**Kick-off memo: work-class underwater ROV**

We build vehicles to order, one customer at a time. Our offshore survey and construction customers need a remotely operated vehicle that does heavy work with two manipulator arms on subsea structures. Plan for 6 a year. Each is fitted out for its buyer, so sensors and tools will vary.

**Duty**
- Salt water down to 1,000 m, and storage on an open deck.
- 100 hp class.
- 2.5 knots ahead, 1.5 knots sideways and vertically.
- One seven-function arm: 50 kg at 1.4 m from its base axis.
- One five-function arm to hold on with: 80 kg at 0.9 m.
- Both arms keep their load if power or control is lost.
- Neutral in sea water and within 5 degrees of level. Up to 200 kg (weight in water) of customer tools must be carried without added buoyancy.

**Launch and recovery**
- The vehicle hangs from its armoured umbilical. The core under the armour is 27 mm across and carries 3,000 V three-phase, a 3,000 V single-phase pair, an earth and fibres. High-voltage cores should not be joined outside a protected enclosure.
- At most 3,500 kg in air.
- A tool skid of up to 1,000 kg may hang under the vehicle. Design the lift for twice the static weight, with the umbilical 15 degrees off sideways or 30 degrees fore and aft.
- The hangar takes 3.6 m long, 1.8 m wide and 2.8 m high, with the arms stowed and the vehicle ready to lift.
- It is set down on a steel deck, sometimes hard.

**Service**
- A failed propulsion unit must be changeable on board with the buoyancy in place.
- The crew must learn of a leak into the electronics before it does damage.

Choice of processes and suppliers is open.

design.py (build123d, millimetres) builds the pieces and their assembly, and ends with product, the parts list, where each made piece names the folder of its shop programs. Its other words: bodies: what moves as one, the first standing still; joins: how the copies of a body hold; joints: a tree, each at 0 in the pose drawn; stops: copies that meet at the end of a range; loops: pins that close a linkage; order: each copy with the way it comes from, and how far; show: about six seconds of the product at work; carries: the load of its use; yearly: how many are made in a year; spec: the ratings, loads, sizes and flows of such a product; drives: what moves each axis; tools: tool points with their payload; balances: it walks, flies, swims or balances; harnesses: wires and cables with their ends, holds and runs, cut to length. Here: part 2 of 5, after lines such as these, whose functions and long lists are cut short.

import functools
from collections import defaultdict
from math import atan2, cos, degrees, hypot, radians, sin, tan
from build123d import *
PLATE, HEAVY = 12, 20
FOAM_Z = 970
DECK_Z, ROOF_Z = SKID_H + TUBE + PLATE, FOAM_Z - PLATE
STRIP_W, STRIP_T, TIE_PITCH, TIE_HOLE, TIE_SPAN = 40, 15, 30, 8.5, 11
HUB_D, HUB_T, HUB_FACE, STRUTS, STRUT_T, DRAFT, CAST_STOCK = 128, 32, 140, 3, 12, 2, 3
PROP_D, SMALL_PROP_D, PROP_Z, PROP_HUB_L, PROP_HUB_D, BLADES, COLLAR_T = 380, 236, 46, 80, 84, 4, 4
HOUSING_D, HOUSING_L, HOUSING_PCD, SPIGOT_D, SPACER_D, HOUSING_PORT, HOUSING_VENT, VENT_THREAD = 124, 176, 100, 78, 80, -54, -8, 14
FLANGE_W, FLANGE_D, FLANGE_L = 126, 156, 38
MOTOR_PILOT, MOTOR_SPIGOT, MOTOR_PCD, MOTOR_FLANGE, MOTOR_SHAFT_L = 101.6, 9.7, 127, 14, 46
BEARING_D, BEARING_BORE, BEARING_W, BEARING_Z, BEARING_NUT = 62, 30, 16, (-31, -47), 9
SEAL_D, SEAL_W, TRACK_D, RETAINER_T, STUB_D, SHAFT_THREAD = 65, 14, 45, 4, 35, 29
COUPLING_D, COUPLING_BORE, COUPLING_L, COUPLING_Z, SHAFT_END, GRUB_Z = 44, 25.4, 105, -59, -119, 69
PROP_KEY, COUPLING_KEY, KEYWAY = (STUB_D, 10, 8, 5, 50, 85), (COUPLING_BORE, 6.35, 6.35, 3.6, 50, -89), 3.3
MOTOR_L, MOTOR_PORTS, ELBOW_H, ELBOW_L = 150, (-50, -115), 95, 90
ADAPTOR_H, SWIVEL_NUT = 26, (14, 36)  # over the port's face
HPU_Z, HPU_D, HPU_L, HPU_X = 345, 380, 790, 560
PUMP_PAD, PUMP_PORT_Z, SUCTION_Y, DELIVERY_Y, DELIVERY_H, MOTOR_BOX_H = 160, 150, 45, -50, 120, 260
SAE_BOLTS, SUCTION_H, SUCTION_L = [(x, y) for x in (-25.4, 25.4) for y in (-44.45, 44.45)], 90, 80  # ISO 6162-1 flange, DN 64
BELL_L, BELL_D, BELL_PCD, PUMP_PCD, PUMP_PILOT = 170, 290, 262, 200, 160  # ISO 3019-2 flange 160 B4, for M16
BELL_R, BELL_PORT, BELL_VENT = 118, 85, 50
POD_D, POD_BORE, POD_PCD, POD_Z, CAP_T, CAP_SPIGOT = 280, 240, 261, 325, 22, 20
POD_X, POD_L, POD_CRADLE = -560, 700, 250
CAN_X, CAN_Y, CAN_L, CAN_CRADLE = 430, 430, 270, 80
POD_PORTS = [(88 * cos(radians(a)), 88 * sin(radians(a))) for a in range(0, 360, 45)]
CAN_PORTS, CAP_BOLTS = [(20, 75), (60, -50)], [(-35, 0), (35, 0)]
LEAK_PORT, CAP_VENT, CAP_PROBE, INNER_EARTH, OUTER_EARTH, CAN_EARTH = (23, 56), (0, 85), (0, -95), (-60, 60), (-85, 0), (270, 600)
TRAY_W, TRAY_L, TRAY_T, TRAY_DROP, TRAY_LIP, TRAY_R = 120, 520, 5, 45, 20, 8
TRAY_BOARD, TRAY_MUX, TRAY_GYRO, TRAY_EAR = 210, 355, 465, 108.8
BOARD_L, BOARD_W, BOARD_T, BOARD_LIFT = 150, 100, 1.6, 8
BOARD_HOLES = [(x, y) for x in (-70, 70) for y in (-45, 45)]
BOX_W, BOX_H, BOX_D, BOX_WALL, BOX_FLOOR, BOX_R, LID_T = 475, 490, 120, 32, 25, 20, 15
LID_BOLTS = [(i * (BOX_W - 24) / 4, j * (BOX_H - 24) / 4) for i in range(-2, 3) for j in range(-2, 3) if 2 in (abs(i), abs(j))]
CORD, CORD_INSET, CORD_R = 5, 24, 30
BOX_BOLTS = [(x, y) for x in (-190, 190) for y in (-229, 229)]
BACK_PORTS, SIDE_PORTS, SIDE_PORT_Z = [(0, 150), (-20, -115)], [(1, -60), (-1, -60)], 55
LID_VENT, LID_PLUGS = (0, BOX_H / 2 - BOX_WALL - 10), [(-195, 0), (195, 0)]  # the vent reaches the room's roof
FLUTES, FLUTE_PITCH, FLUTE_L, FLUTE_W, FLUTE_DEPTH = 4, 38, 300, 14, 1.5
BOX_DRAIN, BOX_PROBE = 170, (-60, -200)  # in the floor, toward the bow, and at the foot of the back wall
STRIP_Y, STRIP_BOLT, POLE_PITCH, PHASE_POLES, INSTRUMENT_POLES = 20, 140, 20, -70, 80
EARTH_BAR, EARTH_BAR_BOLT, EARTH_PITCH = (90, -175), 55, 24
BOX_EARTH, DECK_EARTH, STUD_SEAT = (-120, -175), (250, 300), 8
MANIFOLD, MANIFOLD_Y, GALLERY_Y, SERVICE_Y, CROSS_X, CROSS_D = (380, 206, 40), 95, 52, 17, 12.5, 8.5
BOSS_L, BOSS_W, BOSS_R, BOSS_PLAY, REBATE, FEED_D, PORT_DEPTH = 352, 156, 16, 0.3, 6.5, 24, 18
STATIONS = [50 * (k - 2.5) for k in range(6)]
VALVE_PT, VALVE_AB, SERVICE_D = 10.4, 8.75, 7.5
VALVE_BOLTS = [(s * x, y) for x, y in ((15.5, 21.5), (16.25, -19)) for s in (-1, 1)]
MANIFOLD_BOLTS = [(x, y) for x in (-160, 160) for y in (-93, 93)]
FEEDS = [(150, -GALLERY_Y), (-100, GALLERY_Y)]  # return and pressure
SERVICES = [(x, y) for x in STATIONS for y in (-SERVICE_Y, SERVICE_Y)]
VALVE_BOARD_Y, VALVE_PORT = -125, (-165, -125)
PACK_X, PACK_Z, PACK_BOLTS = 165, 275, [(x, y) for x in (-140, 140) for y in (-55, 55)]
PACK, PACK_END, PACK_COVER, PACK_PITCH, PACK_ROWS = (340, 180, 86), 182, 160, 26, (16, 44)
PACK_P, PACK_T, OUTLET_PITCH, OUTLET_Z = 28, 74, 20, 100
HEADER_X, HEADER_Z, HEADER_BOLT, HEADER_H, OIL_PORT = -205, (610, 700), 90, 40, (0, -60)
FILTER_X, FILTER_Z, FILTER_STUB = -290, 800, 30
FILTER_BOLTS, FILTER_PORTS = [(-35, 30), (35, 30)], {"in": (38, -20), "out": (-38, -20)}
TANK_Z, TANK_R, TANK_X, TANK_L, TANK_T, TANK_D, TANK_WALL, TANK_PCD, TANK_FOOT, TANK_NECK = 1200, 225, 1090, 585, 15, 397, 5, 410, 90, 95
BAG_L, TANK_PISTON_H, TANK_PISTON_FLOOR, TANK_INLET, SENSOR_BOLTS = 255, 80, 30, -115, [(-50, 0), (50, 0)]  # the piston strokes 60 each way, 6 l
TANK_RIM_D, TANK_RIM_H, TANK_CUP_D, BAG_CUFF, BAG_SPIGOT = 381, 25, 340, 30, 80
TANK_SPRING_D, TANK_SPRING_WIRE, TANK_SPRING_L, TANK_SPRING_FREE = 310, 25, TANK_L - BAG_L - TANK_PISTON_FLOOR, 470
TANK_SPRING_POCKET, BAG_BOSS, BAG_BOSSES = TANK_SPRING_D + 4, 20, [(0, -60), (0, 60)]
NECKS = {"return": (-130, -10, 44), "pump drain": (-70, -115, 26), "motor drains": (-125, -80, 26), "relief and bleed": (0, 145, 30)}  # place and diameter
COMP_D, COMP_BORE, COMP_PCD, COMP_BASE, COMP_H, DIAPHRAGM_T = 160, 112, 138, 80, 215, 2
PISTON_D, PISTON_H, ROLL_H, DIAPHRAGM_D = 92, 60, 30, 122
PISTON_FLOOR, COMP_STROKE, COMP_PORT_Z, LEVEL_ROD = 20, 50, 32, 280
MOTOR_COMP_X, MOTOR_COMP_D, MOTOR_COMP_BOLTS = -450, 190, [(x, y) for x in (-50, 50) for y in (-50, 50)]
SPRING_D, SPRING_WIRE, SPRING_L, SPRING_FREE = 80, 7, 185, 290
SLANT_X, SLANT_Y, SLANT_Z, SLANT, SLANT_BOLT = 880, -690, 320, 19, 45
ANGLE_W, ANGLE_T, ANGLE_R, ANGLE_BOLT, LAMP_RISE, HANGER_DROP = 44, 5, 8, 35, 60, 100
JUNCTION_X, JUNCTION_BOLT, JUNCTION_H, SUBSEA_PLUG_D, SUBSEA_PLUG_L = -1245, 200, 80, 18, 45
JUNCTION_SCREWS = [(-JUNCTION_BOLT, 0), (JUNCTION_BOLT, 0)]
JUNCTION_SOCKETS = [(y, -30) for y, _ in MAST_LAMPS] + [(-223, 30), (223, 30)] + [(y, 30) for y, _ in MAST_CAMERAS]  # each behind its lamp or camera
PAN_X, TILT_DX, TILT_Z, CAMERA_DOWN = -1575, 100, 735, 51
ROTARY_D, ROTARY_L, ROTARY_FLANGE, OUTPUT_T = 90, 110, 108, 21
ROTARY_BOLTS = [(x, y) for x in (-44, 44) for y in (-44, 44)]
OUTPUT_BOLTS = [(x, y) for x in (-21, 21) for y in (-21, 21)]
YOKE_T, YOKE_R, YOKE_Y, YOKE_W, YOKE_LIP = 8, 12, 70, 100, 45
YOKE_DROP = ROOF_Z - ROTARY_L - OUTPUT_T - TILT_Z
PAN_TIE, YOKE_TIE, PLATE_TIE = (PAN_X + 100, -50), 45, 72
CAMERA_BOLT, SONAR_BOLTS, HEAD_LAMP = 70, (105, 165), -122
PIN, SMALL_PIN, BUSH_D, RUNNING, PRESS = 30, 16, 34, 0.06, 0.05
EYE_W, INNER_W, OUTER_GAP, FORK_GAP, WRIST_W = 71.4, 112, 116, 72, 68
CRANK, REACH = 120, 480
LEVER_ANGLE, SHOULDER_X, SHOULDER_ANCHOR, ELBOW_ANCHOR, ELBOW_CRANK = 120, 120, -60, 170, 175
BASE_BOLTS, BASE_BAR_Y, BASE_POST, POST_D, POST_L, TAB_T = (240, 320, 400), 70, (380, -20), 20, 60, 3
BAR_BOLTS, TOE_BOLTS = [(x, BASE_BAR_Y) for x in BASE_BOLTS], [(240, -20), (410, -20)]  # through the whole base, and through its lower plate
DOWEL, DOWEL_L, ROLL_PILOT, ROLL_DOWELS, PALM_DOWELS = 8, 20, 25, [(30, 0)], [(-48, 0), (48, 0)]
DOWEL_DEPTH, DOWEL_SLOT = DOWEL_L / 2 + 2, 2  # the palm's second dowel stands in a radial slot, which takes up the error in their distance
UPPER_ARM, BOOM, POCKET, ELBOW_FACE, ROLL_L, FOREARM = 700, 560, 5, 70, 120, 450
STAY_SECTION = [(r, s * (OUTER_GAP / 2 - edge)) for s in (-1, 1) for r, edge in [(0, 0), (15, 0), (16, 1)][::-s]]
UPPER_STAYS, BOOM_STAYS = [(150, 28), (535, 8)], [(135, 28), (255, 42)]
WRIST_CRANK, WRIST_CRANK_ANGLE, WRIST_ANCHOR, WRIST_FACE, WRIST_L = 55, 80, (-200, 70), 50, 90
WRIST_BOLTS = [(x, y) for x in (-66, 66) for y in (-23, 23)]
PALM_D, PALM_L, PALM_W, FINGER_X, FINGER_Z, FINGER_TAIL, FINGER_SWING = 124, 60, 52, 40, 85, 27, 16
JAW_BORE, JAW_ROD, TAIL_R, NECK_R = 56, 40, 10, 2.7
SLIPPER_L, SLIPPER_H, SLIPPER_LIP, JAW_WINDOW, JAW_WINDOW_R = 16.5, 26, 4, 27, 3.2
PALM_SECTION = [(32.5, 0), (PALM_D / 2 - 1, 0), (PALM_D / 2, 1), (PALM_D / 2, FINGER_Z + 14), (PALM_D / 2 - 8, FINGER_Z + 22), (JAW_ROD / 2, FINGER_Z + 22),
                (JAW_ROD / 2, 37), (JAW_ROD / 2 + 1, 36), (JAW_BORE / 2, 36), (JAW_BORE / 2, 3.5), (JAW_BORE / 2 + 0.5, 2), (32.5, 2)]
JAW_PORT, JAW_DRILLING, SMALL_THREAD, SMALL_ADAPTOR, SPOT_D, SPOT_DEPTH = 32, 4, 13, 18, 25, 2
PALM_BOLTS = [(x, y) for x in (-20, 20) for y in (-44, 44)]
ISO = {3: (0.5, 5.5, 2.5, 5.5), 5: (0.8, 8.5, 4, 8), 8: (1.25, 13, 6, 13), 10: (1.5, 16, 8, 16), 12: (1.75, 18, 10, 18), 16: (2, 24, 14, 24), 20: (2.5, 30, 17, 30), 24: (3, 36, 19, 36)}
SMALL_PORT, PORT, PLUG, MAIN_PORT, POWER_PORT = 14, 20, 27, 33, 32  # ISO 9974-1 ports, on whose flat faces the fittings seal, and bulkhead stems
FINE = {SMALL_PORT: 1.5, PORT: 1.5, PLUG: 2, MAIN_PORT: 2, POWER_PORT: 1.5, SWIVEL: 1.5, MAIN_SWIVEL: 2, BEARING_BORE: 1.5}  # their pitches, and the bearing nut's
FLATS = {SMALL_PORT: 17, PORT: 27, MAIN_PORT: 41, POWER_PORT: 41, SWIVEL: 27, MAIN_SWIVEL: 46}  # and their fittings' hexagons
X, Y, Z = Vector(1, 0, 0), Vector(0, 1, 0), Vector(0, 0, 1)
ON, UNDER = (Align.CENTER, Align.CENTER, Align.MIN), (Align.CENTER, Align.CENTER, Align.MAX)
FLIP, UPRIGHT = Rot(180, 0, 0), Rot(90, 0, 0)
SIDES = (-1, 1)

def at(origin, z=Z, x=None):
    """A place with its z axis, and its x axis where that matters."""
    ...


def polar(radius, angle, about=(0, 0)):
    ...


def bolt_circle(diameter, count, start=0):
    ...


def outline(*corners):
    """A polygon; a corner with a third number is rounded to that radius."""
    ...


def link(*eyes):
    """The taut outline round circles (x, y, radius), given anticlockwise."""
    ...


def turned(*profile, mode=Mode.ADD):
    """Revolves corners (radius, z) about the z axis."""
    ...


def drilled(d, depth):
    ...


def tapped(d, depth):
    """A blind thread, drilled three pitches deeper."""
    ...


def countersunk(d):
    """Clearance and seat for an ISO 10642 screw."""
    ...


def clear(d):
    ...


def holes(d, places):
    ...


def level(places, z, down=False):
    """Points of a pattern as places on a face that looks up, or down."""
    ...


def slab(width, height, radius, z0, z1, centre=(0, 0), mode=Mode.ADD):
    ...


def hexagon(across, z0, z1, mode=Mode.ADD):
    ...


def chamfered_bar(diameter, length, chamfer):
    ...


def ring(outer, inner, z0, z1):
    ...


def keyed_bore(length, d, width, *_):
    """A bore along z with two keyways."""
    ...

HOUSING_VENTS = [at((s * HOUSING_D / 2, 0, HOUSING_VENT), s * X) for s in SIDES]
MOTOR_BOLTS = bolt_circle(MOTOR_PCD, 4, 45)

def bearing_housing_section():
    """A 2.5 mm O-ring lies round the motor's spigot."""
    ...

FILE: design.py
def make_bearing_housing():
    """Its origin is the face that bears on the duct's hub. Of the two plugs behind the seal, the upper bleeds it and the lower drains it."""
    r = HOUSING_D / 2
    with BuildPart() as housing:
        turned(*bearing_housing_section())
        Box(FLANGE_W, FLANGE_W, 3 * HOUSING_L, mode=Mode.INTERSECT)
        with Locations(*level(bolt_circle(HOUSING_PCD, 4, 45), 0)):
            tapped(8, 20)
        with Locations(*level(MOTOR_BOLTS, -HOUSING_L, down=True)):
            tapped(12, 27)
        with Locations(at((0, r, HOUSING_PORT), Y)):  # compensation port
            Cylinder(4, r, align=UNDER, mode=Mode.SUBTRACT)
        with Locations(*HOUSING_VENTS):
            Cylinder(5, VENT_THREAD, align=UNDER, mode=Mode.SUBTRACT)
            Hole(CROSS_D / 2)
    return housing.part


def make_seal_retainer():
    """Reaches through the duct's hub and keeps the shaft seal in against the oil's pressure."""
    r, spigot, bore, reach = HOUSING_D / 2 - 2, SPIGOT_D / 2 - 0.2, TRACK_D / 2 + 2, SEAL_W + 0.2 - HUB_T
    with BuildPart() as retainer:
        turned((bore, reach), (spigot - 1, reach), (spigot, reach + 1), (spigot, 0), (r, 0), (r, RETAINER_T), (bore, RETAINER_T))
        holes(clear(8), bolt_circle(HOUSING_PCD, 4, 45))
    return retainer.part


def make_bearing_spacer():
    """The motor's spigot holds the outer rings through it; a groove and a cross hole let the compensation oil in."""
    r, length = SPACER_D / 2 - 0.1, HOUSING_L + BEARING_Z[1] - MOTOR_SPIGOT
    port = length + HOUSING_PORT - BEARING_Z[1]
    with BuildPart() as spacer:
        turned((27.5, 0), (r - 1, 0), (r, 1), (r, port - 6), (r - 4, port - 6), (r - 4, length), (26.5, length), (26.5, 1))
        holes(6, [at((0, 0, port), Y)])
    return spacer.part


def make_propeller_shaft():
    """Both bearings go on from the motor's end, so that neither crosses the seal's track, whose lead-in follows ISO 6194."""
    stub, tail, seat, track = STUB_D / 2 - 0.01, COUPLING_BORE / 2 - 0.01, BEARING_BORE / 2 + 0.005, TRACK_D / 2
    front, rear, shoulder, nut = BEARING_Z[0] + BEARING_W, BEARING_Z[1] + 1, PROP_Z - COLLAR_T, PROP_Z + PROP_HUB_L - 2
    thread, tip = BEARING_BORE / 2, nut + 4 + SHAFT_THREAD
    with BuildPart() as shaft:
        turned((0, SHAFT_END), (tail - 1, SHAFT_END), (tail, SHAFT_END + 1), (tail, COUPLING_Z), (thread - 0.5, COUPLING_Z), (thread, COUPLING_Z + 0.5),
               (thread, rear - 3), (thread - 1.1, rear - 3), (thread - 1.1, rear), (seat, rear), (seat, front), (20, front), (track, front + 4),
               (track, shoulder - 4), (track - 1.75, shoulder), (stub, shoulder), (stub, nut - 1), (stub - 1, nut), (8.2, nut), (8.2, nut + 4),
               (10, nut + 4), (10, tip - 1.8), (8.2, tip), (0, tip))
        for d, width, height, depth, length, z in (PROP_KEY, COUPLING_KEY):
            with BuildSketch(*[at((s * (d / 2 - depth), 0, z), s * X, Z) for s in SIDES]):
                SlotOverall(length, width)
            extrude(amount=height, mode=Mode.SUBTRACT)
    return shaft.part


def make_bearing_nut():
    """Of the shaft's own metal, so that sea water past the seal eats neither; it is set with anti-seize paste."""
    with BuildPart() as part:
        turned((BEARING_BORE / 2, 0), (19, 0), (22.5, 2), (22.5, BEARING_NUT), (BEARING_BORE / 2, BEARING_NUT))
        with PolarLocations(22.5, 4):
            Box(4, 5, BEARING_NUT, align=ON, mode=Mode.SUBTRACT)
    return part.part


COUPLING_SECTION = chamfered_bar(COUPLING_D, COUPLING_L, 3)


def make_shaft_coupling():
    r = COUPLING_D / 2
    with BuildPart() as sleeve:
        turned(*COUPLING_SECTION)
        keyed_bore(COUPLING_L, *COUPLING_KEY)
        with Locations(at((0, -r, GRUB_Z), -Y)):
            Cylinder(2.5, r, align=UNDER, mode=Mode.SUBTRACT)
    return sleeve.part


def key(d, width, height, depth, length, z):
    with BuildPart() as part:
        with BuildSketch():
            SlotOverall(length, width)
        extrude(amount=height)
    return part.part


OIL_PORTS = [at((HOUSING_D / 2 + 4, 0, z), X, -Z) for z in MOTOR_PORTS]
SIDE_DRAIN, END_DRAIN = at((-HOUSING_D / 2 - 4, 0, MOTOR_PORTS[1]), -X), Pos(0, 0, -MOTOR_L - 4) * FLIP


def thruster_motor(drain):
    r, bore, pilot, flange = HOUSING_D / 2, COUPLING_BORE / 2 + 0.05, MOTOR_PILOT / 2 - 0.03, FLANGE_D / 2
    with BuildPart() as motor:
        turned((bore, MOTOR_SPIGOT), (pilot - 1, MOTOR_SPIGOT), (pilot, MOTOR_SPIGOT - 1), (pilot, 0), (flange, 0), (flange, -MOTOR_FLANGE), (r, -MOTOR_FLANGE),
               (r, -MOTOR_L, 14), (0, -MOTOR_L), (0, -110), (32.05, -110), (32.05, -39.8), (bore, -39.8))
        Box(FLANGE_W, FLANGE_W, 3 * MOTOR_L, mode=Mode.INTERSECT)
        with Locations(*level(MOTOR_BOLTS, -MOTOR_L, down=True)):
            CounterBoreHole(14.3 / 2, 13, MOTOR_L - MOTOR_FLANGE)
        with Locations(*OIL_PORTS, drain):
            Cylinder(19, 12, align=UNDER)
            Cylinder(PORT / 2, 18, align=UNDER, mode=Mode.SUBTRACT)
    return motor.part


def make_thruster_motor_shaft():
    d, width, height, depth, *_ = COUPLING_KEY
    r = d / 2 - 0.01
    with BuildPart() as shaft:
        turned((0, -109.8), (32, -109.8), (32, -40), (r, -40), (r, MOTOR_SHAFT_L - 1), (r - 1, MOTOR_SHAFT_L), (0, MOTOR_SHAFT_L))
        with Locations((d / 2 - depth + height / 2, 0, MOTOR_SHAFT_L - 2)):
            Box(height, width, 32, align=UNDER)
    return shaft.part


def swept_elbow(d, height, length, radius):
    with BuildLine(Plane.XZ) as path:
        FilletPolyline((0, 0), (0, height), (length, height), radius=radius)
    with BuildSketch() as section:
        Circle(d / 2)
    sweep(section.sketch, path.line)


def port_adaptor(thread, swivel):
    with BuildPart() as adaptor:
        Cylinder(thread / 2, 14, align=UNDER)
        Cylinder(swivel / 2, ADAPTOR_H, align=ON)
        hexagon(FLATS[thread], 0, 10)
    return adaptor.part


def port_elbow(thread, swivel, height):
    """Its origin is the port's face. It is aimed at its hose, and its swivel nut then draws it onto the adaptor's cone."""
    with BuildPart() as elbow:
        swept_elbow(thread - 2, height, ELBOW_L, 1.4 * thread)
        hexagon(FLATS[swivel], *SWIVEL_NUT)
        Cylinder(swivel / 2, ADAPTOR_H, align=ON, mode=Mode.SUBTRACT)
        with Locations(at((ELBOW_L, 0, height), X)):
            Cylinder(thread / 2 + 3, 36, align=UNDER)
    return elbow.part


def stem_fitting(diameter, length, thread=PORT):
    """Anything that screws into a port: a hexagon, a body and a stem."""
    with BuildPart() as fitting:
        turned((0, -14), (thread / 2, -14), (thread / 2, 10), (diameter / 2, 12), (diameter / 2, length - 2), (diameter / 2 - 2, length), (0, length))
        hexagon(FLATS[thread], 0, 10)
    return fitting.part


def small_fitting(diameter, length):
    with BuildPart() as fitting:
        turned((0, -9), (5, -9), (5, 3), (0, 3))
        Cylinder(diameter / 2, length, align=ON)
        hexagon(14, 0, 6)
    return fitting.part


# ---------------------------------------------------------------- power unit

def make_electric_motor():
    """Its origin is the middle of the drive face."""
    r = HPU_D / 2
    with BuildPart() as motor:
        turned((24.05, 9), (PUMP_PILOT / 2 - 0.03, 9), (PUMP_PILOT / 2 - 0.03, 0), (r, 0, 15), (r, -HPU_L, 50), (0, -HPU_L), (0, -600), (24.05, -600))
        with Locations((MOTOR_BOX_H - 90, 0, -430)):
            Box(180, 150, 170)
        with Locations(*level(bolt_circle(BELL_PCD, 6), 0)):
            tapped(12, 24)
    return motor.part


def keyed_shaft(diameter, key_width, inside, outside):
    with BuildPart() as shaft:
        turned((0, -inside), (diameter / 2, -inside), (diameter / 2, outside), (0, outside))
        with Locations((diameter / 2, 0, outside - 32)):
            Box(7, key_width, 56)
    return shaft.part


def make_pump_coupling():
    """Its two hubs, each pressed on its own shaft, and their spider are drawn as one."""
    with BuildPart() as coupling:
        turned((24, 10), (45, 10), (45, 55), (62, 55), (62, 115), (45, 115), (45, 155), (20, 155), (20, 90), (0, 90), (0, 80), (24, 80))
        for radius, width, z, length in ((24, 14, 45, 70), (20, 12, 122.5, 65)):
            with Locations((radius, 0, z)):
                Box(7.6, width, length, mode=Mode.SUBTRACT)
    return coupling.part


def make_bell_housing():
    """Filled with oil; a 3 mm O-ring lies round each spigot."""
    r, bore = BELL_D / 2, PUMP_PILOT / 2
    mouth = [(bore, 2.85), (bore + 0.5, 2.35), (bore + 4.1, 2.35), (bore + 4.1, 0)]
    with BuildPart() as bell:
        turned(*mouth, (r - 1, 0), (r, 1), (r, 19), (r - 1, 20), (BELL_R + 2, 20), (BELL_R, 22), (BELL_R, BELL_L - 1), (BELL_R - 1, BELL_L),
               *[(x, BELL_L - z) for x, z in reversed(mouth)])
        with Locations(*[at((BELL_R, 0, z), X) for z in (BELL_PORT, BELL_VENT)]):
            Cylinder(5, BELL_R, align=UNDER, mode=Mode.SUBTRACT)
        holes(clear(12), bolt_circle(BELL_PCD, 6))
        with Locations(*level(bolt_circle(PUMP_PCD, 4, 45), BELL_L)):
            tapped(16, 32)
    return bell.part


PUMP_PORTS = [at((PUMP_PAD, -y, PUMP_PORT_Z), X, -Z) for y in (SUCTION_Y, DELIVERY_Y)]
PUMP_INLET_BOLTS = [PUMP_PORTS[0] * p for p in level(SAE_BOLTS, 0)]


def make_pump():
    """The main pump, with the tooling pump on its tail; its origin is the middle of its flange."""
    with BuildPart() as pump:
        turned((20.05, -9), (PUMP_PILOT / 2 - 0.03, -9), (PUMP_PILOT / 2 - 0.03, 0), (115, 0), (115, 20), (84, 20), (84, 45), (125, 70, 10), (125, 130), (150, 140, 8),
               (150, 240, 25), (62, 262), (62, 350, 6), (42, 356), (42, 385, 10), (0, 385), (0, 150), (20.05, 150))
        with Locations(*level(bolt_circle(PUMP_PCD, 4, 45), 270)):
            CounterBoreHole(9, 15.5, 250)
        slab(116, 116, 14, 275, 340)
        with Locations((PUMP_PAD, -12, PUMP_PORT_Z)):
            Box(68, 184, 92, align=(Align.MAX, Align.CENTER, Align.CENTER))
        with Locations(*PUMP_INLET_BOLTS):
            tapped(12, 20)
        with Locations(PUMP_PORTS[1]):
            tapped(MAIN_PORT, PORT_DEPTH)
    return pump.part


def make_suction_elbow():
    with BuildPart() as elbow:
        slab(89, 114, 12, 0, 20)
        holes(clear(12), SAE_BOLTS)
        swept_elbow(70, SUCTION_H, SUCTION_L, 60)
    return elbow.part


def tank_plate():
    extrude(link((-TANK_FOOT - 25, FOAM_Z - TANK_Z + 5, 5), (TANK_FOOT + 25, FOAM_Z - TANK_Z + 5, 5), (0, 0, TANK_R)), TANK_T)
    with Locations(*[at((s * TANK_FOOT, FOAM_Z - TANK_Z, TANK_T / 2), -Y) for s in SIDES]):
        tapped(8, 22)


def make_reservoir_front_plate():
    with BuildPart() as plate:
        tank_plate()
        holes(12, bolt_circle(TANK_PCD, 6))
        holes(BAG_SPIGOT + 1, [(SUCTION_Y, TANK_INLET)])
        holes(clear(12), [(SUCTION_Y + y, TANK_INLET + x) for x, y in SAE_BOLTS])
        for x, y, d in NECKS.values():
            holes(d + 1, [(x, y)])
    return plate.part


def make_reservoir_rear_plate():
    with BuildPart() as plate:
        tank_plate()
        holes(clear(12), bolt_circle(TANK_PCD, 6))
        holes(clear(8), SENSOR_BOLTS)
        holes(30, [(0, 0), (0, -175)])
    return plate.part


def make_reservoir_shell():
    return ring(TANK_D, TANK_D - 2 * TANK_WALL, 0, TANK_L)


TANK_OUTLET = at((SUCTION_Y, TANK_INLET, -TANK_T), -Z, -Y)


def bladder_flange():
    with BuildPart() as flange:
        slab(89, 114, 19, -TANK_T - BAG_CUFF, -TANK_T)
    return flange.part


def make_bladder_port():
    """Vulcanised into the bellows. Its spigot reaches through the front plate to the suction elbow's seal, and the elbow's screws end blind in its flange."""
    with BuildPart() as outlet:
        add(bladder_flange())
        Cylinder(BAG_SPIGOT / 2, TANK_T, align=UNDER)
        Hole(63 / 2)
        with Locations(*level(SAE_BOLTS, -TANK_T)):
            tapped(12, 18)
    return outlet.part


def make_bladder():
    """A bellows, drawn full of oil; its necks pass through the front plate, and two bosses centre its free end on the piston."""
    r, folds = TANK_D / 2 - TANK_WALL - 1, 9
    with BuildPart() as bladder:
        turned((0, 0), (r, 0), *[(r - 22 * (k % 2), BAG_CUFF + (BAG_L - BAG_CUFF) * k / folds) for k in range(folds + 1)], (0, BAG_L))
        add(TANK_OUTLET * bladder_flange(), mode=Mode.SUBTRACT)
        for x, y, d in NECKS.values():
            with Locations((x, y)):
                Cylinder(d / 2, TANK_NECK, align=UNDER)
        with Locations(*level(BAG_BOSSES, BAG_L)):
            Cylinder(BAG_BOSS / 2, BAG_BOSS, align=ON)
    return bladder.part


def make_reservoir_piston():
    """The spring stands in its pocket and presses it on the bellows. Its rim has 6 mm of play in the shell, and is too short to wedge there when it tilts."""
    with BuildPart() as piston:
        Cylinder(TANK_RIM_D / 2, TANK_RIM_H, align=ON)
        Cylinder(TANK_CUP_D / 2, TANK_PISTON_H, align=ON)
        with Locations((0, 0, TANK_PISTON_FLOOR)):
            Cylinder(TANK_SPRING_POCKET / 2, TANK_PISTON_H, align=ON, mode=Mode.SUBTRACT)
        holes(BAG_BOSS, BAG_BOSSES)
    return piston.part


def make_reservoir_spring():
    """Drawn as the tube that its coils fill."""
    return ring(TANK_SPRING_D, TANK_SPRING_D - 2 * TANK_SPRING_WIRE, 0, TANK_SPRING_L)


def make_spring_guide():
    """Centres the reservoir's spring on the rear plate."""
    with BuildPart() as guide:
        Cylinder(TANK_SPRING_D / 2 - TANK_SPRING_WIRE - 1, PLATE, align=ON)
        Hole(15)
        holes(clear(8), SENSOR_BOLTS)
    return guide.part


def make_level_sensor():
    """Its plunger follows the reservoir's piston."""
    tip = -TANK_T - TANK_SPRING_L
    with BuildPart() as sensor:
        turned((0, tip), (4, tip), (4, -220), (13, -220), (13, 0), (85, 0), (85, 30, 5), (55, 30), (55, 85, 10), (0, 85))
        with BuildLine(Plane.YZ) as guard:
            FilletPolyline((-72, 20), (-72, 130), (72, 130), (72, 20), radius=18)
        with BuildSketch(Plane((0, -72, 20))):
            Circle(7)
        sweep(path=guard.line)
        with Locations(*level(SENSOR_BOLTS, 0, down=True)):
            tapped(8, 18)
    return sensor.part


COMP_PORTS = [Rot(0, 0, angle) * at((COMP_D / 2, 0, COMP_PORT_Z), X) for angle in (0, 90, -90)]  # outlet, relief and filling
COMP_SCREWS, COMP_FEET = bolt_circle(COMP_PCD, 4, 20), bolt_circle(COMP_PCD, 4, 45)


def make_compensator_base():
    """Its recess lets the body squeeze the diaphragm's rim by a fifth."""
    r, bore, rim, seat = COMP_D / 2, COMP_BORE / 2, DIAPHRAGM_D / 2 + 0.5, COMP_BASE - 0.8 * DIAPHRAGM_T
    with BuildPart() as base:
        turned((0, 0), (r, 0), (r, COMP_BASE), (rim, COMP_BASE), (rim, seat), (bore + 0.5, seat), (bore, seat - 0.5), (bore, 12), (0, 12))
        with Locations(*level(COMP_SCREWS, 0, down=True)):
            countersunk(8)
        with Locations(*level(COMP_FEET, 0, down=True)):
            tapped(8, 16)
        with Locations(*COMP_PORTS):
            Cylinder(5, 26, align=UNDER, mode=Mode.SUBTRACT)
    return base.part


def compensator_body_section():
    r, bore, seat, roof = COMP_D / 2, COMP_BORE / 2, SPRING_D / 2 + 0.5, SPRING_L + PISTON_FLOOR
    return [(bore + 0.5, 0), (r, 0), (r, COMP_H - 24), (r - 5, COMP_H - 10), (r - 20, COMP_H), (0, COMP_H), (0, roof), (seat, roof), (seat, roof - 5),
            (bore, roof - 5), (bore, 0.5)]


def make_compensator_body():
    """Open to the sea at its top. The level rod stands out there, and its nut keeps the spring caged when the unit is opened."""
    with BuildPart() as body:
        turned(*compensator_body_section())
        holes(clear(8), [(0, 0), (0, -20), (0, 20)])
        with Locations(*level(COMP_SCREWS, 0, down=True)):
            tapped(8, 32)
    return body.part


def compensator_piston_section():
    r, cup = PISTON_D / 2 - 0.1, SPRING_D / 2 + 0.5
    return [(0, 0), (r - 2, 0), (r, 2), (r, PISTON_H), (cup + 1, PISTON_H), (cup, PISTON_H - 3), (cup, PISTON_FLOOR), (0, PISTON_FLOOR)]


def make_compensator_piston():
    """A cup for the spring; the diaphragm rolls on its skirt."""
    with BuildPart() as piston:
        turned(*compensator_piston_section())
        Hole(4)
    return piston.part


def large_compensator():
    r = MOTOR_COMP_D / 2
    with BuildPart() as unit:
        turned((0, 0), (r, 0), (r, 130), (r + 8, 130), (r + 8, 160), (r, 160), (r, 380, 20), (6, 380), (6, 450), (0, 450))
        with Locations(*level(MOTOR_COMP_BOLTS, 0, down=True)):
            tapped(8, 18)
    return unit.part


def make_compensator_spring():
    """Drawn as the tube that its coils fill."""
    return ring(SPRING_D, SPRING_D - 2 * SPRING_WIRE, 0, SPRING_L)


def make_diaphragm():
    with BuildPart() as diaphragm:
        t, skirt, bore, rim = DIAPHRAGM_T, PISTON_D / 2, COMP_BORE / 2, DIAPHRAGM_D / 2
        turned((0, 0), (skirt + t, 0), (skirt + t, ROLL_H - t), (bore - t, ROLL_H - t), (bore - t, 0), (rim, 0), (rim, t), (bore, t), (bore, ROLL_H),
               (skirt, ROLL_H), (skirt, t), (0, t))
    return diaphragm.part


def make_oil_filter():
    """Its origin is the middle of its back, from which both ports point inboard; y is up. The side ports toward +x join the inlet."""
    with BuildPart() as unit:
        slab(130, 100, 10, 0, 100)
        with Locations(*FILTER_PORTS.values()):
            Cylinder(22, FILTER_STUB, align=UNDER)
        with Locations(at((0, -30, 52), -Y)):
            Cylinder(46, 225, align=ON)
        fillet(unit.edges().sort_by(Axis.Y)[0], 25)
        with Locations(*level(FILTER_BOLTS, 0, down=True)):
            tapped(10, 22)
    return unit.part


def make_water_filter():
    """A tapered bowl along z, with a mounting pad toward +x."""
    with BuildPart() as unit:
        turned((0, -300), (14, -300), (22, -255), (58, -90, 60), (58, 20), (64, 20), (64, 60), (58, 60), (58, 200, 20), (0, 200))
        with Locations((45, 0, 0)):
            Box(44, 40, 2 * SLANT_BOLT + 40)
        with Locations(*[at((10, -35, z), -Y) for z in (-190, -145, -100)]):
            Cylinder(11, 55, align=ON)
        with Locations(*[at((67, 0, s * SLANT_BOLT), X) for s in SIDES]):
            tapped(10, 28)
    return unit.part


def make_filter_bracket():
    """A post with a slanting guard for the filter's drain cocks; its origin lies on the filter's axis."""
    foot = DECK_Z - SLANT_Z
    with BuildPart() as bracket:
        extrude(outline((-42, foot), (42, foot), (42, foot + 80, 10), (85, foot + 100, 8), (35, -60, 15), (75, -5, 10), (62, 42, 10), (-76, -4, 10), (-45, -75, 15),
                        (-205, -170, 15), (-175, foot + 8, 15), (-42, foot + 60, 10)), HEAVY)
        holes(clear(10), [polar(s * SLANT_BOLT, SLANT) for s in SIDES])
        with Locations(*[at((s * 22, foot, HEAVY / 2), -Y) for s in SIDES]):
            tapped(10, 22)
    return bracket.part


# ---------------------------------------------------------------- housings and boxes

def pressure_tube(length):
    r, seal = POD_D / 2, POD_BORE / 2
    end = [(seal - 2, CAP_SPIGOT + 6), (seal, CAP_SPIGOT + 2), (seal, 3), (seal + 1, 0), (r - 1, 0), (r, 1)]
    with BuildPart() as tube:
        turned(*[(x, z - length / 2) for x, z in end], *[(x, length / 2 - z) for x, z in reversed(end)])
        with Locations(*level(bolt_circle(POD_PCD, 6), length / 2), *level(bolt_circle(POD_PCD, 6), -length / 2, down=True)):
            tapped(8, 20)
    return tube.part


def make_control_housing():
    return pressure_tube(POD_L)


def make_power_housing():
    return pressure_tube(CAN_L)


def cap_section():
    r, spigot = POD_D / 2, POD_BORE / 2 - 0.06
    return [(0, -CAP_SPIGOT), (spigot - 1, -CAP_SPIGOT), (spigot, 2 - CAP_SPIGOT), (spigot, -13.5), (spigot - 3.9, -13.5), (spigot - 3.9, -7.5), (spigot, -7.5),
            (spigot, 0), (r, 0), (r, CAP_T - 2), (r - 2, CAP_T), (0, CAP_T)]


CAP_EARTHS = [Pos(*INNER_EARTH, -CAP_SPIGOT) * FLIP, Pos(*OUTER_EARTH, CAP_T)]


def end_cap(ports, chassis=True, earthed=False):
    """Its origin is the face that bears on the tube; the groove takes a 5 mm O-ring, and two of its own screws jack it out by the threads in its rim.

    The seats of anode, earth studs and screws are masked, which bonds caps and tube.
    """
    with BuildPart() as cap:
        turned(*cap_section())
        holes(clear(8), bolt_circle(POD_PCD, 6))
        holes(8, bolt_circle(POD_PCD, 2, 90))
        holes(PORT, ports)
        with Locations(*CAP_EARTHS if earthed else [Pos(0, 0, CAP_T)]):
            tapped(8, 15)
        if chassis:
            with Locations(*level(CAP_BOLTS, -CAP_SPIGOT, down=True)):
                tapped(8, 18)
    return cap.part


def make_blank_cap():
    return end_cap([CAP_VENT, CAP_PROBE], chassis=False)


def make_power_cap():
    return end_cap(CAN_PORTS, earthed=True)


def make_control_cap():
    return end_cap([*POD_PORTS, LEAK_PORT])


def angle_section(foot, rise, thickness, radius):
    """A bent angle with its outer corner at the origin."""
    return outline((0, 0, radius + thickness), (foot, 0), (foot, thickness), (thickness, thickness, radius), (thickness, rise), (0, rise))


def tray_plan(root):
    """The ears at its free end rest in the housing's bore."""
    half = [(TRAY_L, TRAY_EAR, 8), (TRAY_L - 40, TRAY_EAR, 8), (TRAY_L - 40, TRAY_W / 2, 8), (root, TRAY_W / 2)]
    return outline(*half, *[(x, -y, *radius) for x, y, *radius in reversed(half)])


def make_electronics_tray():
    with BuildPart() as tray:
        extrude(Plane.XZ * angle_section(TRAY_L, TRAY_DROP + TRAY_LIP, TRAY_T, TRAY_R), POD_BORE / 2, both=True)
        extrude(tray_plan(0), POD_BORE, both=True, mode=Mode.INTERSECT)
        holes(clear(8), [at((0, y, TRAY_DROP), X) for y, _ in CAP_BOLTS])
        holes(3, [(TRAY_BOARD + x, y) for x, y in BOARD_HOLES])
        holes(clear(5), [(x, s * 35) for x in (TRAY_MUX, TRAY_GYRO) for s in SIDES])
    return tray.part


def circuit_board():
    with BuildPart() as board:
        Box(BOARD_L, BOARD_W, BOARD_T, align=ON)
        holes(3.2, BOARD_HOLES)
    return board.part


def make_control_board():
    return circuit_board()


def make_valve_board():
    return circuit_board()


def block_unit(length, width, height, bolts, d, radius=6):
    """A bought box with tapped holes in its base."""
    with BuildPart() as unit:
        slab(length, width, radius, 0, height)
        with Locations(*level(bolts, 0, down=True)):
            tapped(d, 2.2 * d)
    return unit.part


def bolted_unit(length, width, height, bolts, d, seat):
    """A bought block with counterbored holes through it."""
    with BuildPart() as unit:
        slab(length, width, 4, 0, height)
        with Locations(*level(bolts, height)):
            CounterBoreHole(clear(d) / 2, 0.9 * d + 1, height - seat)
    return unit.part


def can_unit():
    """A potted supply on a foot, with wells for its two screws."""
    with BuildPart() as unit:
        slab(110, 40, 10, 0, 90)
        turned((0, 90), (105, 90, 10), (105, 215, 10), (0, 215))
        with Locations(*level(CAP_BOLTS, 215)):
            CounterBoreHole(clear(8) / 2, 10, 200)
    return unit.part


def box_drain(s):
    return at((s * BOX_DRAIN, -BOX_H / 2, SIDE_PORT_Z), -Y)


def side_box(s):
    """Its origin is the middle of its back; y is up."""
    slab(BOX_W, BOX_H, BOX_R, 0, BOX_D)
    slab(BOX_W - 2 * BOX_WALL, BOX_H - 2 * BOX_WALL, CORD_R + CORD_INSET - BOX_WALL, BOX_FLOOR, BOX_D, mode=Mode.SUBTRACT)
    with BuildSketch(Plane.XY.offset(BOX_D)) as groove:
        for grow, mode in ((3, Mode.ADD), (-3, Mode.SUBTRACT)):
            RectangleRounded(BOX_W - 2 * (CORD_INSET - grow), BOX_H - 2 * (CORD_INSET - grow), CORD_R + grow, mode=mode)
    extrude(groove.sketch, -0.8 * CORD, mode=Mode.SUBTRACT)
    with Locations(*level(LID_BOLTS, BOX_D)):
        tapped(8, 18)
    with Locations(*level(BOX_BOLTS, 0, down=True)):
        tapped(10, 22)
    holes(10, [OIL_PORT])
    with Locations(box_drain(s)):
        Cylinder(PORT / 2, BOX_WALL, align=UNDER, mode=Mode.SUBTRACT)


TERMINAL_BOLTS = [p for s in SIDES for p in ((s * STRIP_BOLT, STRIP_Y), (EARTH_BAR[0] + s * EARTH_BAR_BOLT, EARTH_BAR[1]))]


def make_termination_box():
    with BuildPart() as box:
        side_box(-1)
        holes(POWER_PORT, BACK_PORTS)
        holes(PORT, [BOX_PROBE])
        with Locations(*[at((s * BOX_W / 2, y, SIDE_PORT_Z), s * X) for s, y in SIDE_PORTS]):
            Cylinder(PORT / 2, BOX_WALL, align=UNDER, mode=Mode.SUBTRACT)
        with Locations(*level(TERMINAL_BOLTS, BOX_FLOOR)):
            tapped(5, 12)
        with Locations((*BOX_EARTH, BOX_FLOOR)):
            tapped(8, 13)
    return box.part


def make_valve_box():
    with BuildPart() as box:
        side_box(1)
        for grow, floor in ((BOSS_PLAY, 0), (REBATE, BOX_FLOOR - 0.8 * CORD)):  # window for the manifold's boss, and rebate for its O-ring
            slab(BOSS_L + 2 * grow, BOSS_W + 2 * grow, BOSS_R + grow, floor, BOX_FLOOR, (0, MANIFOLD_Y), Mode.SUBTRACT)
        holes(PORT, [VALVE_PORT])
        with Locations(*[(x, y + MANIFOLD_Y, BOX_FLOOR) for x, y in MANIFOLD_BOLTS]):
            tapped(8, 13)
        with Locations(*[(x, y + VALVE_BOARD_Y, BOX_FLOOR) for x, y in BOARD_HOLES]):
            tapped(3, 8)
    return box.part


def make_earth_stud():
    with BuildPart() as earth:
        turned((0, -11), (4, -11), (4, STUD_SEAT + 16), (0, STUD_SEAT + 16))
        hexagon(17, 0, STUD_SEAT)
    return earth.part


def make_box_lid():
    with BuildPart() as lid:
        slab(BOX_W, BOX_H, BOX_R, 0, LID_T)
        holes(clear(8), LID_BOLTS)
        holes(PORT, [LID_VENT])
        holes(10, LID_PLUGS)
        with BuildSketch(Plane.XY.offset(LID_T)):
            with GridLocations(0, FLUTE_PITCH, 1, FLUTES):
                SlotOverall(FLUTE_L, FLUTE_W)
        extrude(amount=-FLUTE_DEPTH, mode=Mode.SUBTRACT)
    return lid.part


def laid_o_ring(width, height, radius):
    with BuildSketch() as line:
        RectangleRounded(width, height, radius)
    path = line.sketch.wire()
    with BuildPart() as cord:
        with BuildSketch(Plane(path @ 0, z_dir=path % 0)):
            Circle(CORD / 2)
        sweep(path=path)
    return cord.part


GALLERY_ENDS = [at((e * MANIFOLD[0] / 2, s * GALLERY_Y, MANIFOLD[2] / 2), e * X) for s in SIDES for e in SIDES]
CROSS_DRILLINGS = [at((x - s * CROSS_X, s * MANIFOLD[1] / 2, MANIFOLD[2] / 2), s * Y) for x in STATIONS for s in SIDES]

VALVE_FEEDS, VALVE_SERVICES = [(x + s * VALVE_PT, 0) for x in STATIONS for s in SIDES], [(x, s * VALVE_AB) for x in STATIONS for s in SIDES]


def make_thruster_manifold():
    """Pressure and return galleries run its length, and plugged cross drillings lead from them to each valve.

    Its ports lie in a boss that reaches through the box's floor, so that the oil's pressure doesn't lift it.
    """
    _, width, height = MANIFOLD
    with BuildPart() as block:
        Box(*MANIFOLD, align=ON)
        slab(BOSS_L, BOSS_W, BOSS_R, -BOX_FLOOR, 0)
        holes(PLUG - FINE[PLUG], GALLERY_ENDS[::2])
        with Locations(*GALLERY_ENDS):
            Cylinder(PLUG / 2, PORT_DEPTH, align=UNDER, mode=Mode.SUBTRACT)
        with Locations(*CROSS_DRILLINGS):
            drilled(CROSS_D, width / 2 + 2)
            Cylinder(5, 12, align=UNDER, mode=Mode.SUBTRACT)
        with Locations(*level(VALVE_FEEDS, height)):
            drilled(SERVICE_D, height / 2 + 1)
        with Locations(*level(VALVE_SERVICES, height)):
            drilled(SERVICE_D, height + 6)
        with Locations(*level(FEEDS, -BOX_FLOOR, down=True)):
            drilled(FEED_D, BOX_FLOOR + height / 2)
            tapped(MAIN_PORT, PORT_DEPTH)
        with Locations(*level(SERVICES, -BOX_FLOOR, down=True)):
            tapped(PORT, PORT_DEPTH)
        holes(clear(8), MANIFOLD_BOLTS)
        with Locations(*[(x + u, v, height) for x in STATIONS for u, v in VALVE_BOLTS]):
            tapped(5, 10)
    return block.part


def port_plug(d, length, socket):
    with BuildPart() as plug:
        turned((0, -length), (d / 2, -length), (d / 2, 0), (d / 2 + 2, 0), (d / 2 + 2, 4), (0, 4))
        hexagon(socket, -2, 4, Mode.SUBTRACT)
    return plug.part


def make_bleed_plug():
    with BuildPart() as plug:
        turned((0, -14), (PORT / 2, -14), (PORT / 2, 0), (17, 0), (17, 3), (0, 3))
        hexagon(27, 3, 9)
    return plug.part


PACK_INLET, PACK_RETURN = at((PACK_END, 0, PACK_P), X), at((-PACK_END, 0, PACK_T), -X)
PACK_WAYS = [[at((-PACK[0] / 2, PACK_PITCH * k, z), -X) for z in PACK_ROWS] for k in range(-3, 4)]
CASE_PORTS = [at((-120, -PACK[1] / 2, PACK_P), -Y), at((PACK[0] / 2, 0, PACK_T), X)]


def make_valve_pack():
    """Pressure enters at one end; the return and the A and B ports of its seven valves are at the other.

    These lie symmetric about its middle line, so that it is piped alike either way up. Of its two case ports, one is plugged.
    """
    with BuildPart() as pack:
        add(block_unit(*PACK, PACK_BOLTS, 10))
        slab(2 * PACK_COVER, PACK[1] - 20, 12, PACK[2], 125)
        fillet(pack.edges().group_by(Axis.Z)[-1], 8)
        with Locations(PACK_INLET, PACK_RETURN):
            Cylinder(9, 12, align=UNDER)
        with Locations(*sum(PACK_WAYS, [])):
            tapped(SMALL_PORT, SMALL_THREAD)
        with Locations(*CASE_PORTS):
            tapped(10, 12)
    return pack.part


def small_stud(length, bore=0):
    """A stud end to ISO 9974-2: an adaptor, or without a bore a plug."""
    with BuildPart() as fitting:
        turned((bore / 2, 1 - SMALL_THREAD), (SMALL_PORT / 2, 1 - SMALL_THREAD), (SMALL_PORT / 2, length), (bore / 2, length))
        hexagon(19, 0, 8)
    return fitting.part


# ---------------------------------------------------------------- cameras, lamps and sensors

def make_bow_junction_box():
    with BuildPart() as box:
        add(block_unit(480, 130, JUNCTION_H, JUNCTION_SCREWS, 8, 20))
        with Locations(*level(JUNCTION_SOCKETS, JUNCTION_H)):
            tapped(SMALL_PORT, SMALL_THREAD)
    return box.part


def make_subsea_plug():
    """It is moulded to its lead, and passes the mast's holes."""
    r = SUBSEA_PLUG_D / 2
    with BuildPart() as plug:
        turned((0, 1 - SMALL_THREAD), (SMALL_PORT / 2, 1 - SMALL_THREAD), (SMALL_PORT / 2, 0), (r, 0), (r, 25), (5.5, SUBSEA_PLUG_L), (0, SUBSEA_PLUG_L))
    return plug.part


def rotary_case(diameter, length, flange, bolts):
    """A rotary actuator's body on its mounting flange."""
    with BuildPart() as case:
        slab(*flange, 8, 0, 12)
        turned((0, 12), (diameter / 2, 12), (diameter / 2, length, 4), (20.03, length), (20.03, 30), (0, 30))
        holes(clear(8), bolts)
    return case.part


def rotary_output(diameter, length, bolts, thread=8, dowels=(), pilot=0, oil_way=0):
    face = length + OUTPUT_T
    with BuildPart() as output:
        turned((0, 30.2), (20, 30.2), (20, length + 0.3), (diameter / 2, length + 0.3), (diameter / 2, face), (0, face))
        for d, depth, places in ((thread, 19, bolts), (DOWEL, DOWEL_L / 2, dowels), (oil_way, 40, [(0, 0)])):
            if d and places:
                with Locations(*level(places, face)):
                    Cylinder(d / 2, depth, align=UNDER, mode=Mode.SUBTRACT)
        if pilot:
            with Locations((0, 0, face)):
                Cylinder((pilot - RUNNING) / 2, 6, align=ON)
    return output.part


def yoke_side():
    """The hanging leg, in x and the depth below the pan flange."""
    r, w = ROTARY_FLANGE / 2, YOKE_W / 2
    return [(w, 0), (-w, 0), (-w, r - YOKE_DROP, 8), (-TILT_DX - r, r - YOKE_DROP, 10), (-TILT_DX - r, -r - YOKE_DROP, 10), (-w + 10, -r - YOKE_DROP, 20), (w, -45, 20)]


def make_camera_yoke():
    """Its origin is the middle of the pan actuator's flange."""
    with BuildPart() as yoke:
        corner = Plane((0, YOKE_Y + YOKE_T, 0), -Y, X)
        extrude(corner * angle_section(YOKE_Y + YOKE_T + YOKE_LIP, 200, YOKE_T, YOKE_R), 200, both=True)
        extrude(Plane.XZ * outline(*yoke_side()), 200, both=True, mode=Mode.INTERSECT)
        holes(clear(8), OUTPUT_BOLTS)
        holes(clear(8), [at((x - TILT_DX, YOKE_Y, z - YOKE_DROP), Y) for x, z in ROTARY_BOLTS])
        holes(TIE_HOLE, [at((0, YOKE_Y, s * TIE_SPAN - YOKE_TIE), Y) for s in SIDES])
    return yoke.part


def make_tilt_plate():
    """The camera looks along -x; the sonar stands along +y, and a lamp hangs toward -y."""
    end, top, low = CAMERA_BOLT + 20, SONAR_BOLTS[1] + 20, HEAD_LAMP - 22
    half = [(25, low, 15), (25, -40, 15), (end, -40, 15), (end, 40, 15), (25, 40, 15), (25, top, 15)]
    with BuildPart() as plate:
        extrude(outline(*half, *[(-x, y, r) for x, y, r in reversed(half)]), YOKE_T)
        holes(clear(10), [(0, HEAD_LAMP)])
        holes(clear(8), [(s * CAMERA_BOLT, 0) for s in SIDES] + [(0, y) for y in SONAR_BOLTS])
        holes(TIE_HOLE, [(0, PLATE_TIE + s * TIE_SPAN) for s in SIDES])
        with Locations(*level(OUTPUT_BOLTS, YOKE_T)):
            countersunk(8)
    return plate.part


def lamp_angle(rise, hole):
    """Its origin is its bolt, about which it is aimed and then clamped."""
    with BuildPart() as angle:
        extrude(Plane.XZ * Pos(-ANGLE_BOLT, 0) * angle_section(ANGLE_BOLT + ANGLE_W / 2, rise + ANGLE_W / 2, ANGLE_T, ANGLE_R), ANGLE_W / 2, both=True)
        Hole(clear(10) / 2)
        holes(hole, [at((0, 0, rise), X)])
    return angle.part


def make_lamp_bracket():
    return lamp_angle(LAMP_RISE, 20.5)


def make_lamp_hanger():
    return lamp_angle(HANGER_DROP, clear(10))


def footed(profile, height, bolts):
    """A round instrument along z, with a foot toward +x."""
    with BuildPart() as unit:
        turned(*profile)
        with Locations((height, 0, sum(bolts) / 2)):
            Box(30, 36, bolts[1] - bolts[0] + 26, align=(Align.MAX, Align.CENTER, Align.CENTER))
        with Locations(*[at((height, 0, z), X) for z in bolts]):
            tapped(8, 18)
    return unit.part


def make_main_camera():
    profile = [(0, -135), (52, -135, 12), (52, -20), (66, -20), (66, 0), (62, 0), (62, 105), (68, 105), (68, 122), (62, 122), (62, 135),
               (70, 140), (70, 195, 4), (56, 195), (54, 183), (0, 183)]
    return footed(profile, 74, (-CAMERA_BOLT, CAMERA_BOLT))


def make_sonar():
    return footed([(0, 74), (57, 74, 5), (57, 215), (52, 220), (52, 325, 18), (0, 325)], 74, SONAR_BOLTS)


def studded(diameter, length):
    """A lamp or small camera with a hollow M20 stud for its lead."""
    r = diameter / 2
    with BuildPart() as unit:
        turned((0, -28), (10, -28), (10, 0), (r - 12, 0, 4), (r - 12, length - 45), (r, length - 35), (r, length, 3), (r - 8, length), (r - 9, length - 5), (0, length - 5))
    return unit.part


def make_beacon():
    with BuildPart() as beacon:
        turned((0, 0), (95, 0), (95, 60, 12), (62, 66), (48, 100), (44, 135, 10), (0, 135))
        with Locations(*level([(s * 60, 0) for s in SIDES], 0, down=True)):
            tapped(5, 12)
    return beacon.part


def make_altimeter():
    with BuildPart() as unit:
        turned((0, -20), (28, -20), (28, 0), (60, 0), (60, 12), (35, 12), (35, 120, 8), (0, 120))
        holes(clear(8), [(0, s * 48) for s in SIDES])
    return unit.part


# ---------------------------------------------------------------- arms

def make_arm_base_plate():
    """Stainless, as its overhang is bent right beside the weld, where aluminium would be soft."""
    edge = BASE_BAR_Y + 26
    with BuildPart() as plate:
        extrude(outline((-40, -40, 39), (55, -40, 30), (88, -27, 30), (135, -27, 30), (170, -40, 30), (REACH + 40, -40, 39), (REACH + 40, 30, 30),
                        (BASE_BOLTS[2] + 40, edge, 20), (165, edge, 20), (115, 40, 40), (-40, 40, 39)), HEAVY)
        holes(PIN, [(0, 0), (REACH, 0)])
        holes(clear(16), BAR_BOLTS + TOE_BOLTS)
        holes(12, [BASE_POST])
    return plate.part


def make_arm_backing_plate():
    """Under the deck; it spreads the arm's tipping moment."""
    near, far, edge = BASE_BOLTS[0] - 30, BASE_BOLTS[2] + 35, 2 * BASE_BAR_Y
    with BuildPart() as plate:
        extrude(outline((near, -40, 20), (far, -40, 20), (far, edge, 20), (near + 37, edge, 20), (near, 55, 20)), HEAVY)
        holes(clear(16), BAR_BOLTS + TOE_BOLTS)
    return plate.part


def make_arm_base_bar():
    with BuildPart() as bar:
        with Locations((BASE_BOLTS[1], 0, 0)):
            Box(220, 40, OUTER_GAP)
        holes(clear(16), [(x, 0) for x in BASE_BOLTS])
    return bar.part


def make_turret_lever():
    half, pin = INNER_W / 2 - HEAVY, polar(CRANK, LEVER_ANGLE)
    with BuildPart() as lever:
        extrude(link((0, 0, half - 1), (*pin, 28)), HEAVY)
        extrude(outline((-half, -half, half - 1), (85, -half), (85, half), (-half, half, half - 1)), HEAVY)
        Hole(BUSH_D / 2)
        holes(PIN, [pin])
    return lever.part


def make_turret_cheek():
    half, (x, y) = INNER_W / 2, polar(CRANK, SHOULDER_ANCHOR, (SHOULDER_X, 0))
    with BuildPart() as cheek:
        extrude(outline((25, -half), (95, -half, 20), (x - 12, y - 44, 28), (x + 40, y - 16, 28), (SHOULDER_X + 28, half, 45), (25, half)), HEAVY)
        holes(BUSH_D, [(SHOULDER_X, 0)])
        holes(PIN, [(x, y)])
    return cheek.part


def link_plate(length, anchor, stays, pockets):
    """A side plate of an upper arm, pocketed on both faces, with a hump for the next joint's cylinder."""
    with BuildPart() as plate:
        extrude(outline((-40, -30, 36), (length + 36, -30, 30), (length + 36, 40, 30), (length - 135, 48, 100), (anchor[0], anchor[1] + 40, 70), (-40, 44, 36)), HEAVY)
        for corners in pockets:
            for z in (0, HEAVY - 5):
                extrude(Plane.XY.offset(z) * outline(*[(x, y, 9) for x, y in corners]), 5, mode=Mode.SUBTRACT)
        holes(PIN, [(0, 0), (REACH, 0), (length, 0), anchor])
        holes(clear(12), stays)
    return plate.part


ELBOW_ANCHOR_AT, BOOM_ANCHOR_AT = polar(REACH, ELBOW_ANCHOR, (UPPER_ARM, 0)), (BOOM + WRIST_ANCHOR[0], WRIST_ANCHOR[1])


def make_upper_arm_plate():
    pockets = [[(40, -16), (125, -16), (125, 76), (40, 52)], [(175, -16), (300, -16), (300, 50), (175, 50)],
               [(315, -16), (440, -16), (440, 60), (315, 88)], [(565, -16), (660, -16), (660, 29), (565, 33)]]
    return link_plate(UPPER_ARM, ELBOW_ANCHOR_AT, UPPER_STAYS, pockets)


def make_boom_plate():
    pockets = [[(40, -16), (112, -16), (112, 54), (40, 42)], [(158, -16), (232, -16), (232, 74), (158, 62)], [(280, -16), (440, -16), (425, 34), (280, 34)]]
    return link_plate(BOOM, BOOM_ANCHOR_AT, BOOM_STAYS, pockets)


def make_arm_stay():
    half = OUTER_GAP / 2
    with BuildPart() as stay:
        turned(*STAY_SECTION)
        with Locations(Pos(0, 0, half), Pos(0, 0, -half) * FLIP):
            tapped(12, 24)
    return stay.part


def knuckle(side, width, slot, slot_end, crank, crank_pin, face, bolts):
    """A forked crank with a face for a rotary actuator."""
    with BuildPart() as fork:
        extrude(outline(*side), width / 2, both=True)
        with BuildSketch(Plane.XZ):
            with Locations((slot_end, 0)):
                RectangleRounded(300, slot, 11, align=(Align.MAX, Align.CENTER))
        extrude(amount=100, both=True, mode=Mode.SUBTRACT)
        Hole(BUSH_D / 2)
        holes(crank_pin, [crank])
        with Locations(*[at((face, y, z), X) for y, z in bolts]):
            tapped(8, 16)
    return fork.part


def make_elbow_knuckle():
    side = [(ELBOW_FACE, -54), (ELBOW_FACE, 54), (0, 54, 60), (-150, 38, 28), (-150, -16, 28), (0, -54, 60)]
    return knuckle(side, INNER_W, INNER_W - 2 * HEAVY, 40, polar(CRANK, ELBOW_CRANK), PIN, ELBOW_FACE, ROTARY_BOLTS)


def make_wrist_knuckle():
    side = [(WRIST_FACE, -76), (WRIST_FACE, 76), (-2, 76, 15), (-36, -6, 30), (18, -76, 15)]
    return knuckle(side, WRIST_W, 25, 36, polar(WRIST_CRANK, WRIST_CRANK_ANGLE), SMALL_PIN, WRIST_FACE, WRIST_BOLTS)


FOREARM_ROOT = ELBOW_FACE + ROLL_L + OUTPUT_T - FOREARM


def make_forearm_cheek():
    """Its origin is the wrist's axis."""
    with BuildPart() as cheek:
        extrude(outline((FOREARM_ROOT, -48, 5), (28, -28, 26), (28, 28, 26), (-75, 28, 60), (WRIST_ANCHOR[0] + 10, 100, 30), (FOREARM_ROOT, 100, 30)), PLATE)
        extrude(outline((-195, -20, 10), (-85, -14, 8), (-85, 6, 8), (-160, 45, 12), (-195, 25, 10)), PLATE, mode=Mode.SUBTRACT)
        holes(PIN, [(0, 0), WRIST_ANCHOR])
    return cheek.part


def make_forearm_flange():
    with BuildPart() as flange:
        Box(80, FORK_GAP, 15, align=ON)
        holes(clear(10), OUTPUT_BOLTS)
        holes(DOWEL, ROLL_DOWELS)
        Hole(ROLL_PILOT / 2)
    return flange.part


JAW_INLET = at((PALM_D / 2 - SPOT_DEPTH, 0, JAW_PORT), X)


def make_palm():
    """The jaws' cylinder, forked for the two fingers. Oil comes through the wrist's face to open them, so that no seal crosses a port."""
    with BuildPart() as palm:
        turned(*PALM_SECTION)
        with Locations((0, 0, PALM_L)):
            Box(PALM_D, HEAVY + 1, 60, align=ON, mode=Mode.SUBTRACT)
            with Locations(*[(0, s * (PALM_W / 2 + 20)) for s in SIDES]):
                Box(PALM_D, 40, 60, align=ON, mode=Mode.SUBTRACT)
        holes(SMALL_PIN, [at((s * FINGER_X, 0, FINGER_Z), Y) for s in SIDES])
        holes(clear(10), PALM_BOLTS)
        with Locations(*level(PALM_DOWELS[:1], 0, down=True)):
            drilled(DOWEL, DOWEL_DEPTH)
        with BuildSketch(Pos(*PALM_DOWELS[1])):
            SlotOverall(DOWEL + DOWEL_SLOT, DOWEL)
        extrude(amount=DOWEL_DEPTH, mode=Mode.SUBTRACT)
        with Locations(JAW_INLET):  # ISO 9974-1 port, which shuts the jaws
            Cylinder(SPOT_D / 2, SPOT_DEPTH + 1, align=ON, mode=Mode.SUBTRACT)
            tapped(SMALL_PORT, SMALL_THREAD)
            drilled(JAW_DRILLING, (PALM_D - JAW_BORE) / 2)
    return palm.part


def jaw_piston_section():
    head, rod, top = (JAW_BORE - RUNNING) / 2, (JAW_ROD - RUNNING) / 2, FINGER_Z + SLIPPER_H / 2 + 12
    return [(0, 8), (head - 2, 8), (head - 2, 13), (head, 13), (head, 16), (head - 2.4, 16), (head - 2.4, 20), (head, 20), (head, 23), (head - 2, 23),
            (head - 2, 28), (rod, 28), (rod, 46), (rod - 2.4, 46), (rod - 2.4, 50), (rod, 50), (rod, top - 1), (rod - 1, top), (0, top)]


def make_jaw_piston():
    """Two O-ring grooves, and a window in which the slippers slide; the head is relieved so that it never covers the port."""
    with BuildPart() as piston:
        turned(*jaw_piston_section())
        with BuildSketch(at((0, 0, FINGER_Z), X)):
            RectangleRounded(JAW_WINDOW, SLIPPER_H + 0.1, JAW_WINDOW_R)
        extrude(amount=JAW_ROD / 2, both=True, mode=Mode.SUBTRACT)
    return piston.part


def make_jaw_slipper():
    """Turns on a finger's round tail and bears flat in the piston: 78 MPa at most at full grip."""
    with BuildPart() as slipper:
        with Locations((SLIPPER_LIP - SLIPPER_L / 2, 0)):
            Box(SLIPPER_L, SLIPPER_H, HEAVY, align=ON)
        Hole(TAIL_R + 0.05)
    return slipper.part


def make_finger():
    """Drawn shut, about its pivot; the gripping face is toward -x. Its round tail, on which the slipper turns, is milled."""
    face = 0.2 - FINGER_X
    teeth = [(face + 3 * (k % 2), 115 - 6 * k) for k in range(9)]
    with BuildPart() as finger:
        extrude(outline((14, 0), (14, 52, 40), (face + 14, 115, 6), *teeth, (-12, 42, 20), (-12, 0)), HEAVY)
        with BuildSketch() as tail:
            with PolarLocations(FINGER_TAIL, 1, 180 + FINGER_SWING):
                Circle(TAIL_R)
                Polygon((-5, 5.3), (-16, 10.4), (-16, -10.4), (-5, -5.3), align=None)
            fillet(tail.vertices().filter_by(lambda v: 17 < hypot(v.X, v.Y) < FINGER_TAIL), NECK_R)
            Circle(17)
        extrude(amount=HEAVY)
        Hole(SMALL_PIN / 2)
    return finger.part


def pivot_pin(d, grip, thread, length):
    """A headed pin whose nut seats on its shoulder."""
    r, t, relief = (d - RUNNING) / 2, thread / 2, thread / 2 - 0.7 * ISO[thread][0]
    head, neck, end = min(0.7 * d, d / 2 + 5), -grip - 1.6 * ISO[thread][0], -grip - length
    with BuildPart() as pin:
        turned((0, 6), (head - 1, 6), (head, 5), (head, 0), (r, 0), (r, 1 - grip), (r - 0.4, -grip), (relief, -grip), (relief, neck),
               (t, neck), (t, end + t - relief), (relief, end), (0, end))
    return pin.part


def make_long_pin():
    return pivot_pin(PIN, OUTER_GAP + 2 * HEAVY, 24, 24)


def make_crank_pin():
    return pivot_pin(PIN, INNER_W, 24, 24)


def make_fork_pin():
    return pivot_pin(PIN, FORK_GAP + 2 * PLATE, 24, 24)


def make_wrist_crank_pin():
    return pivot_pin(SMALL_PIN, WRIST_W, 12, 18)


def make_finger_pin():
    return pivot_pin(SMALL_PIN, PALM_W, 12, 18)


def make_hose_post():
    return ring(POST_D, 12.5, 0, POST_L - TAB_T)
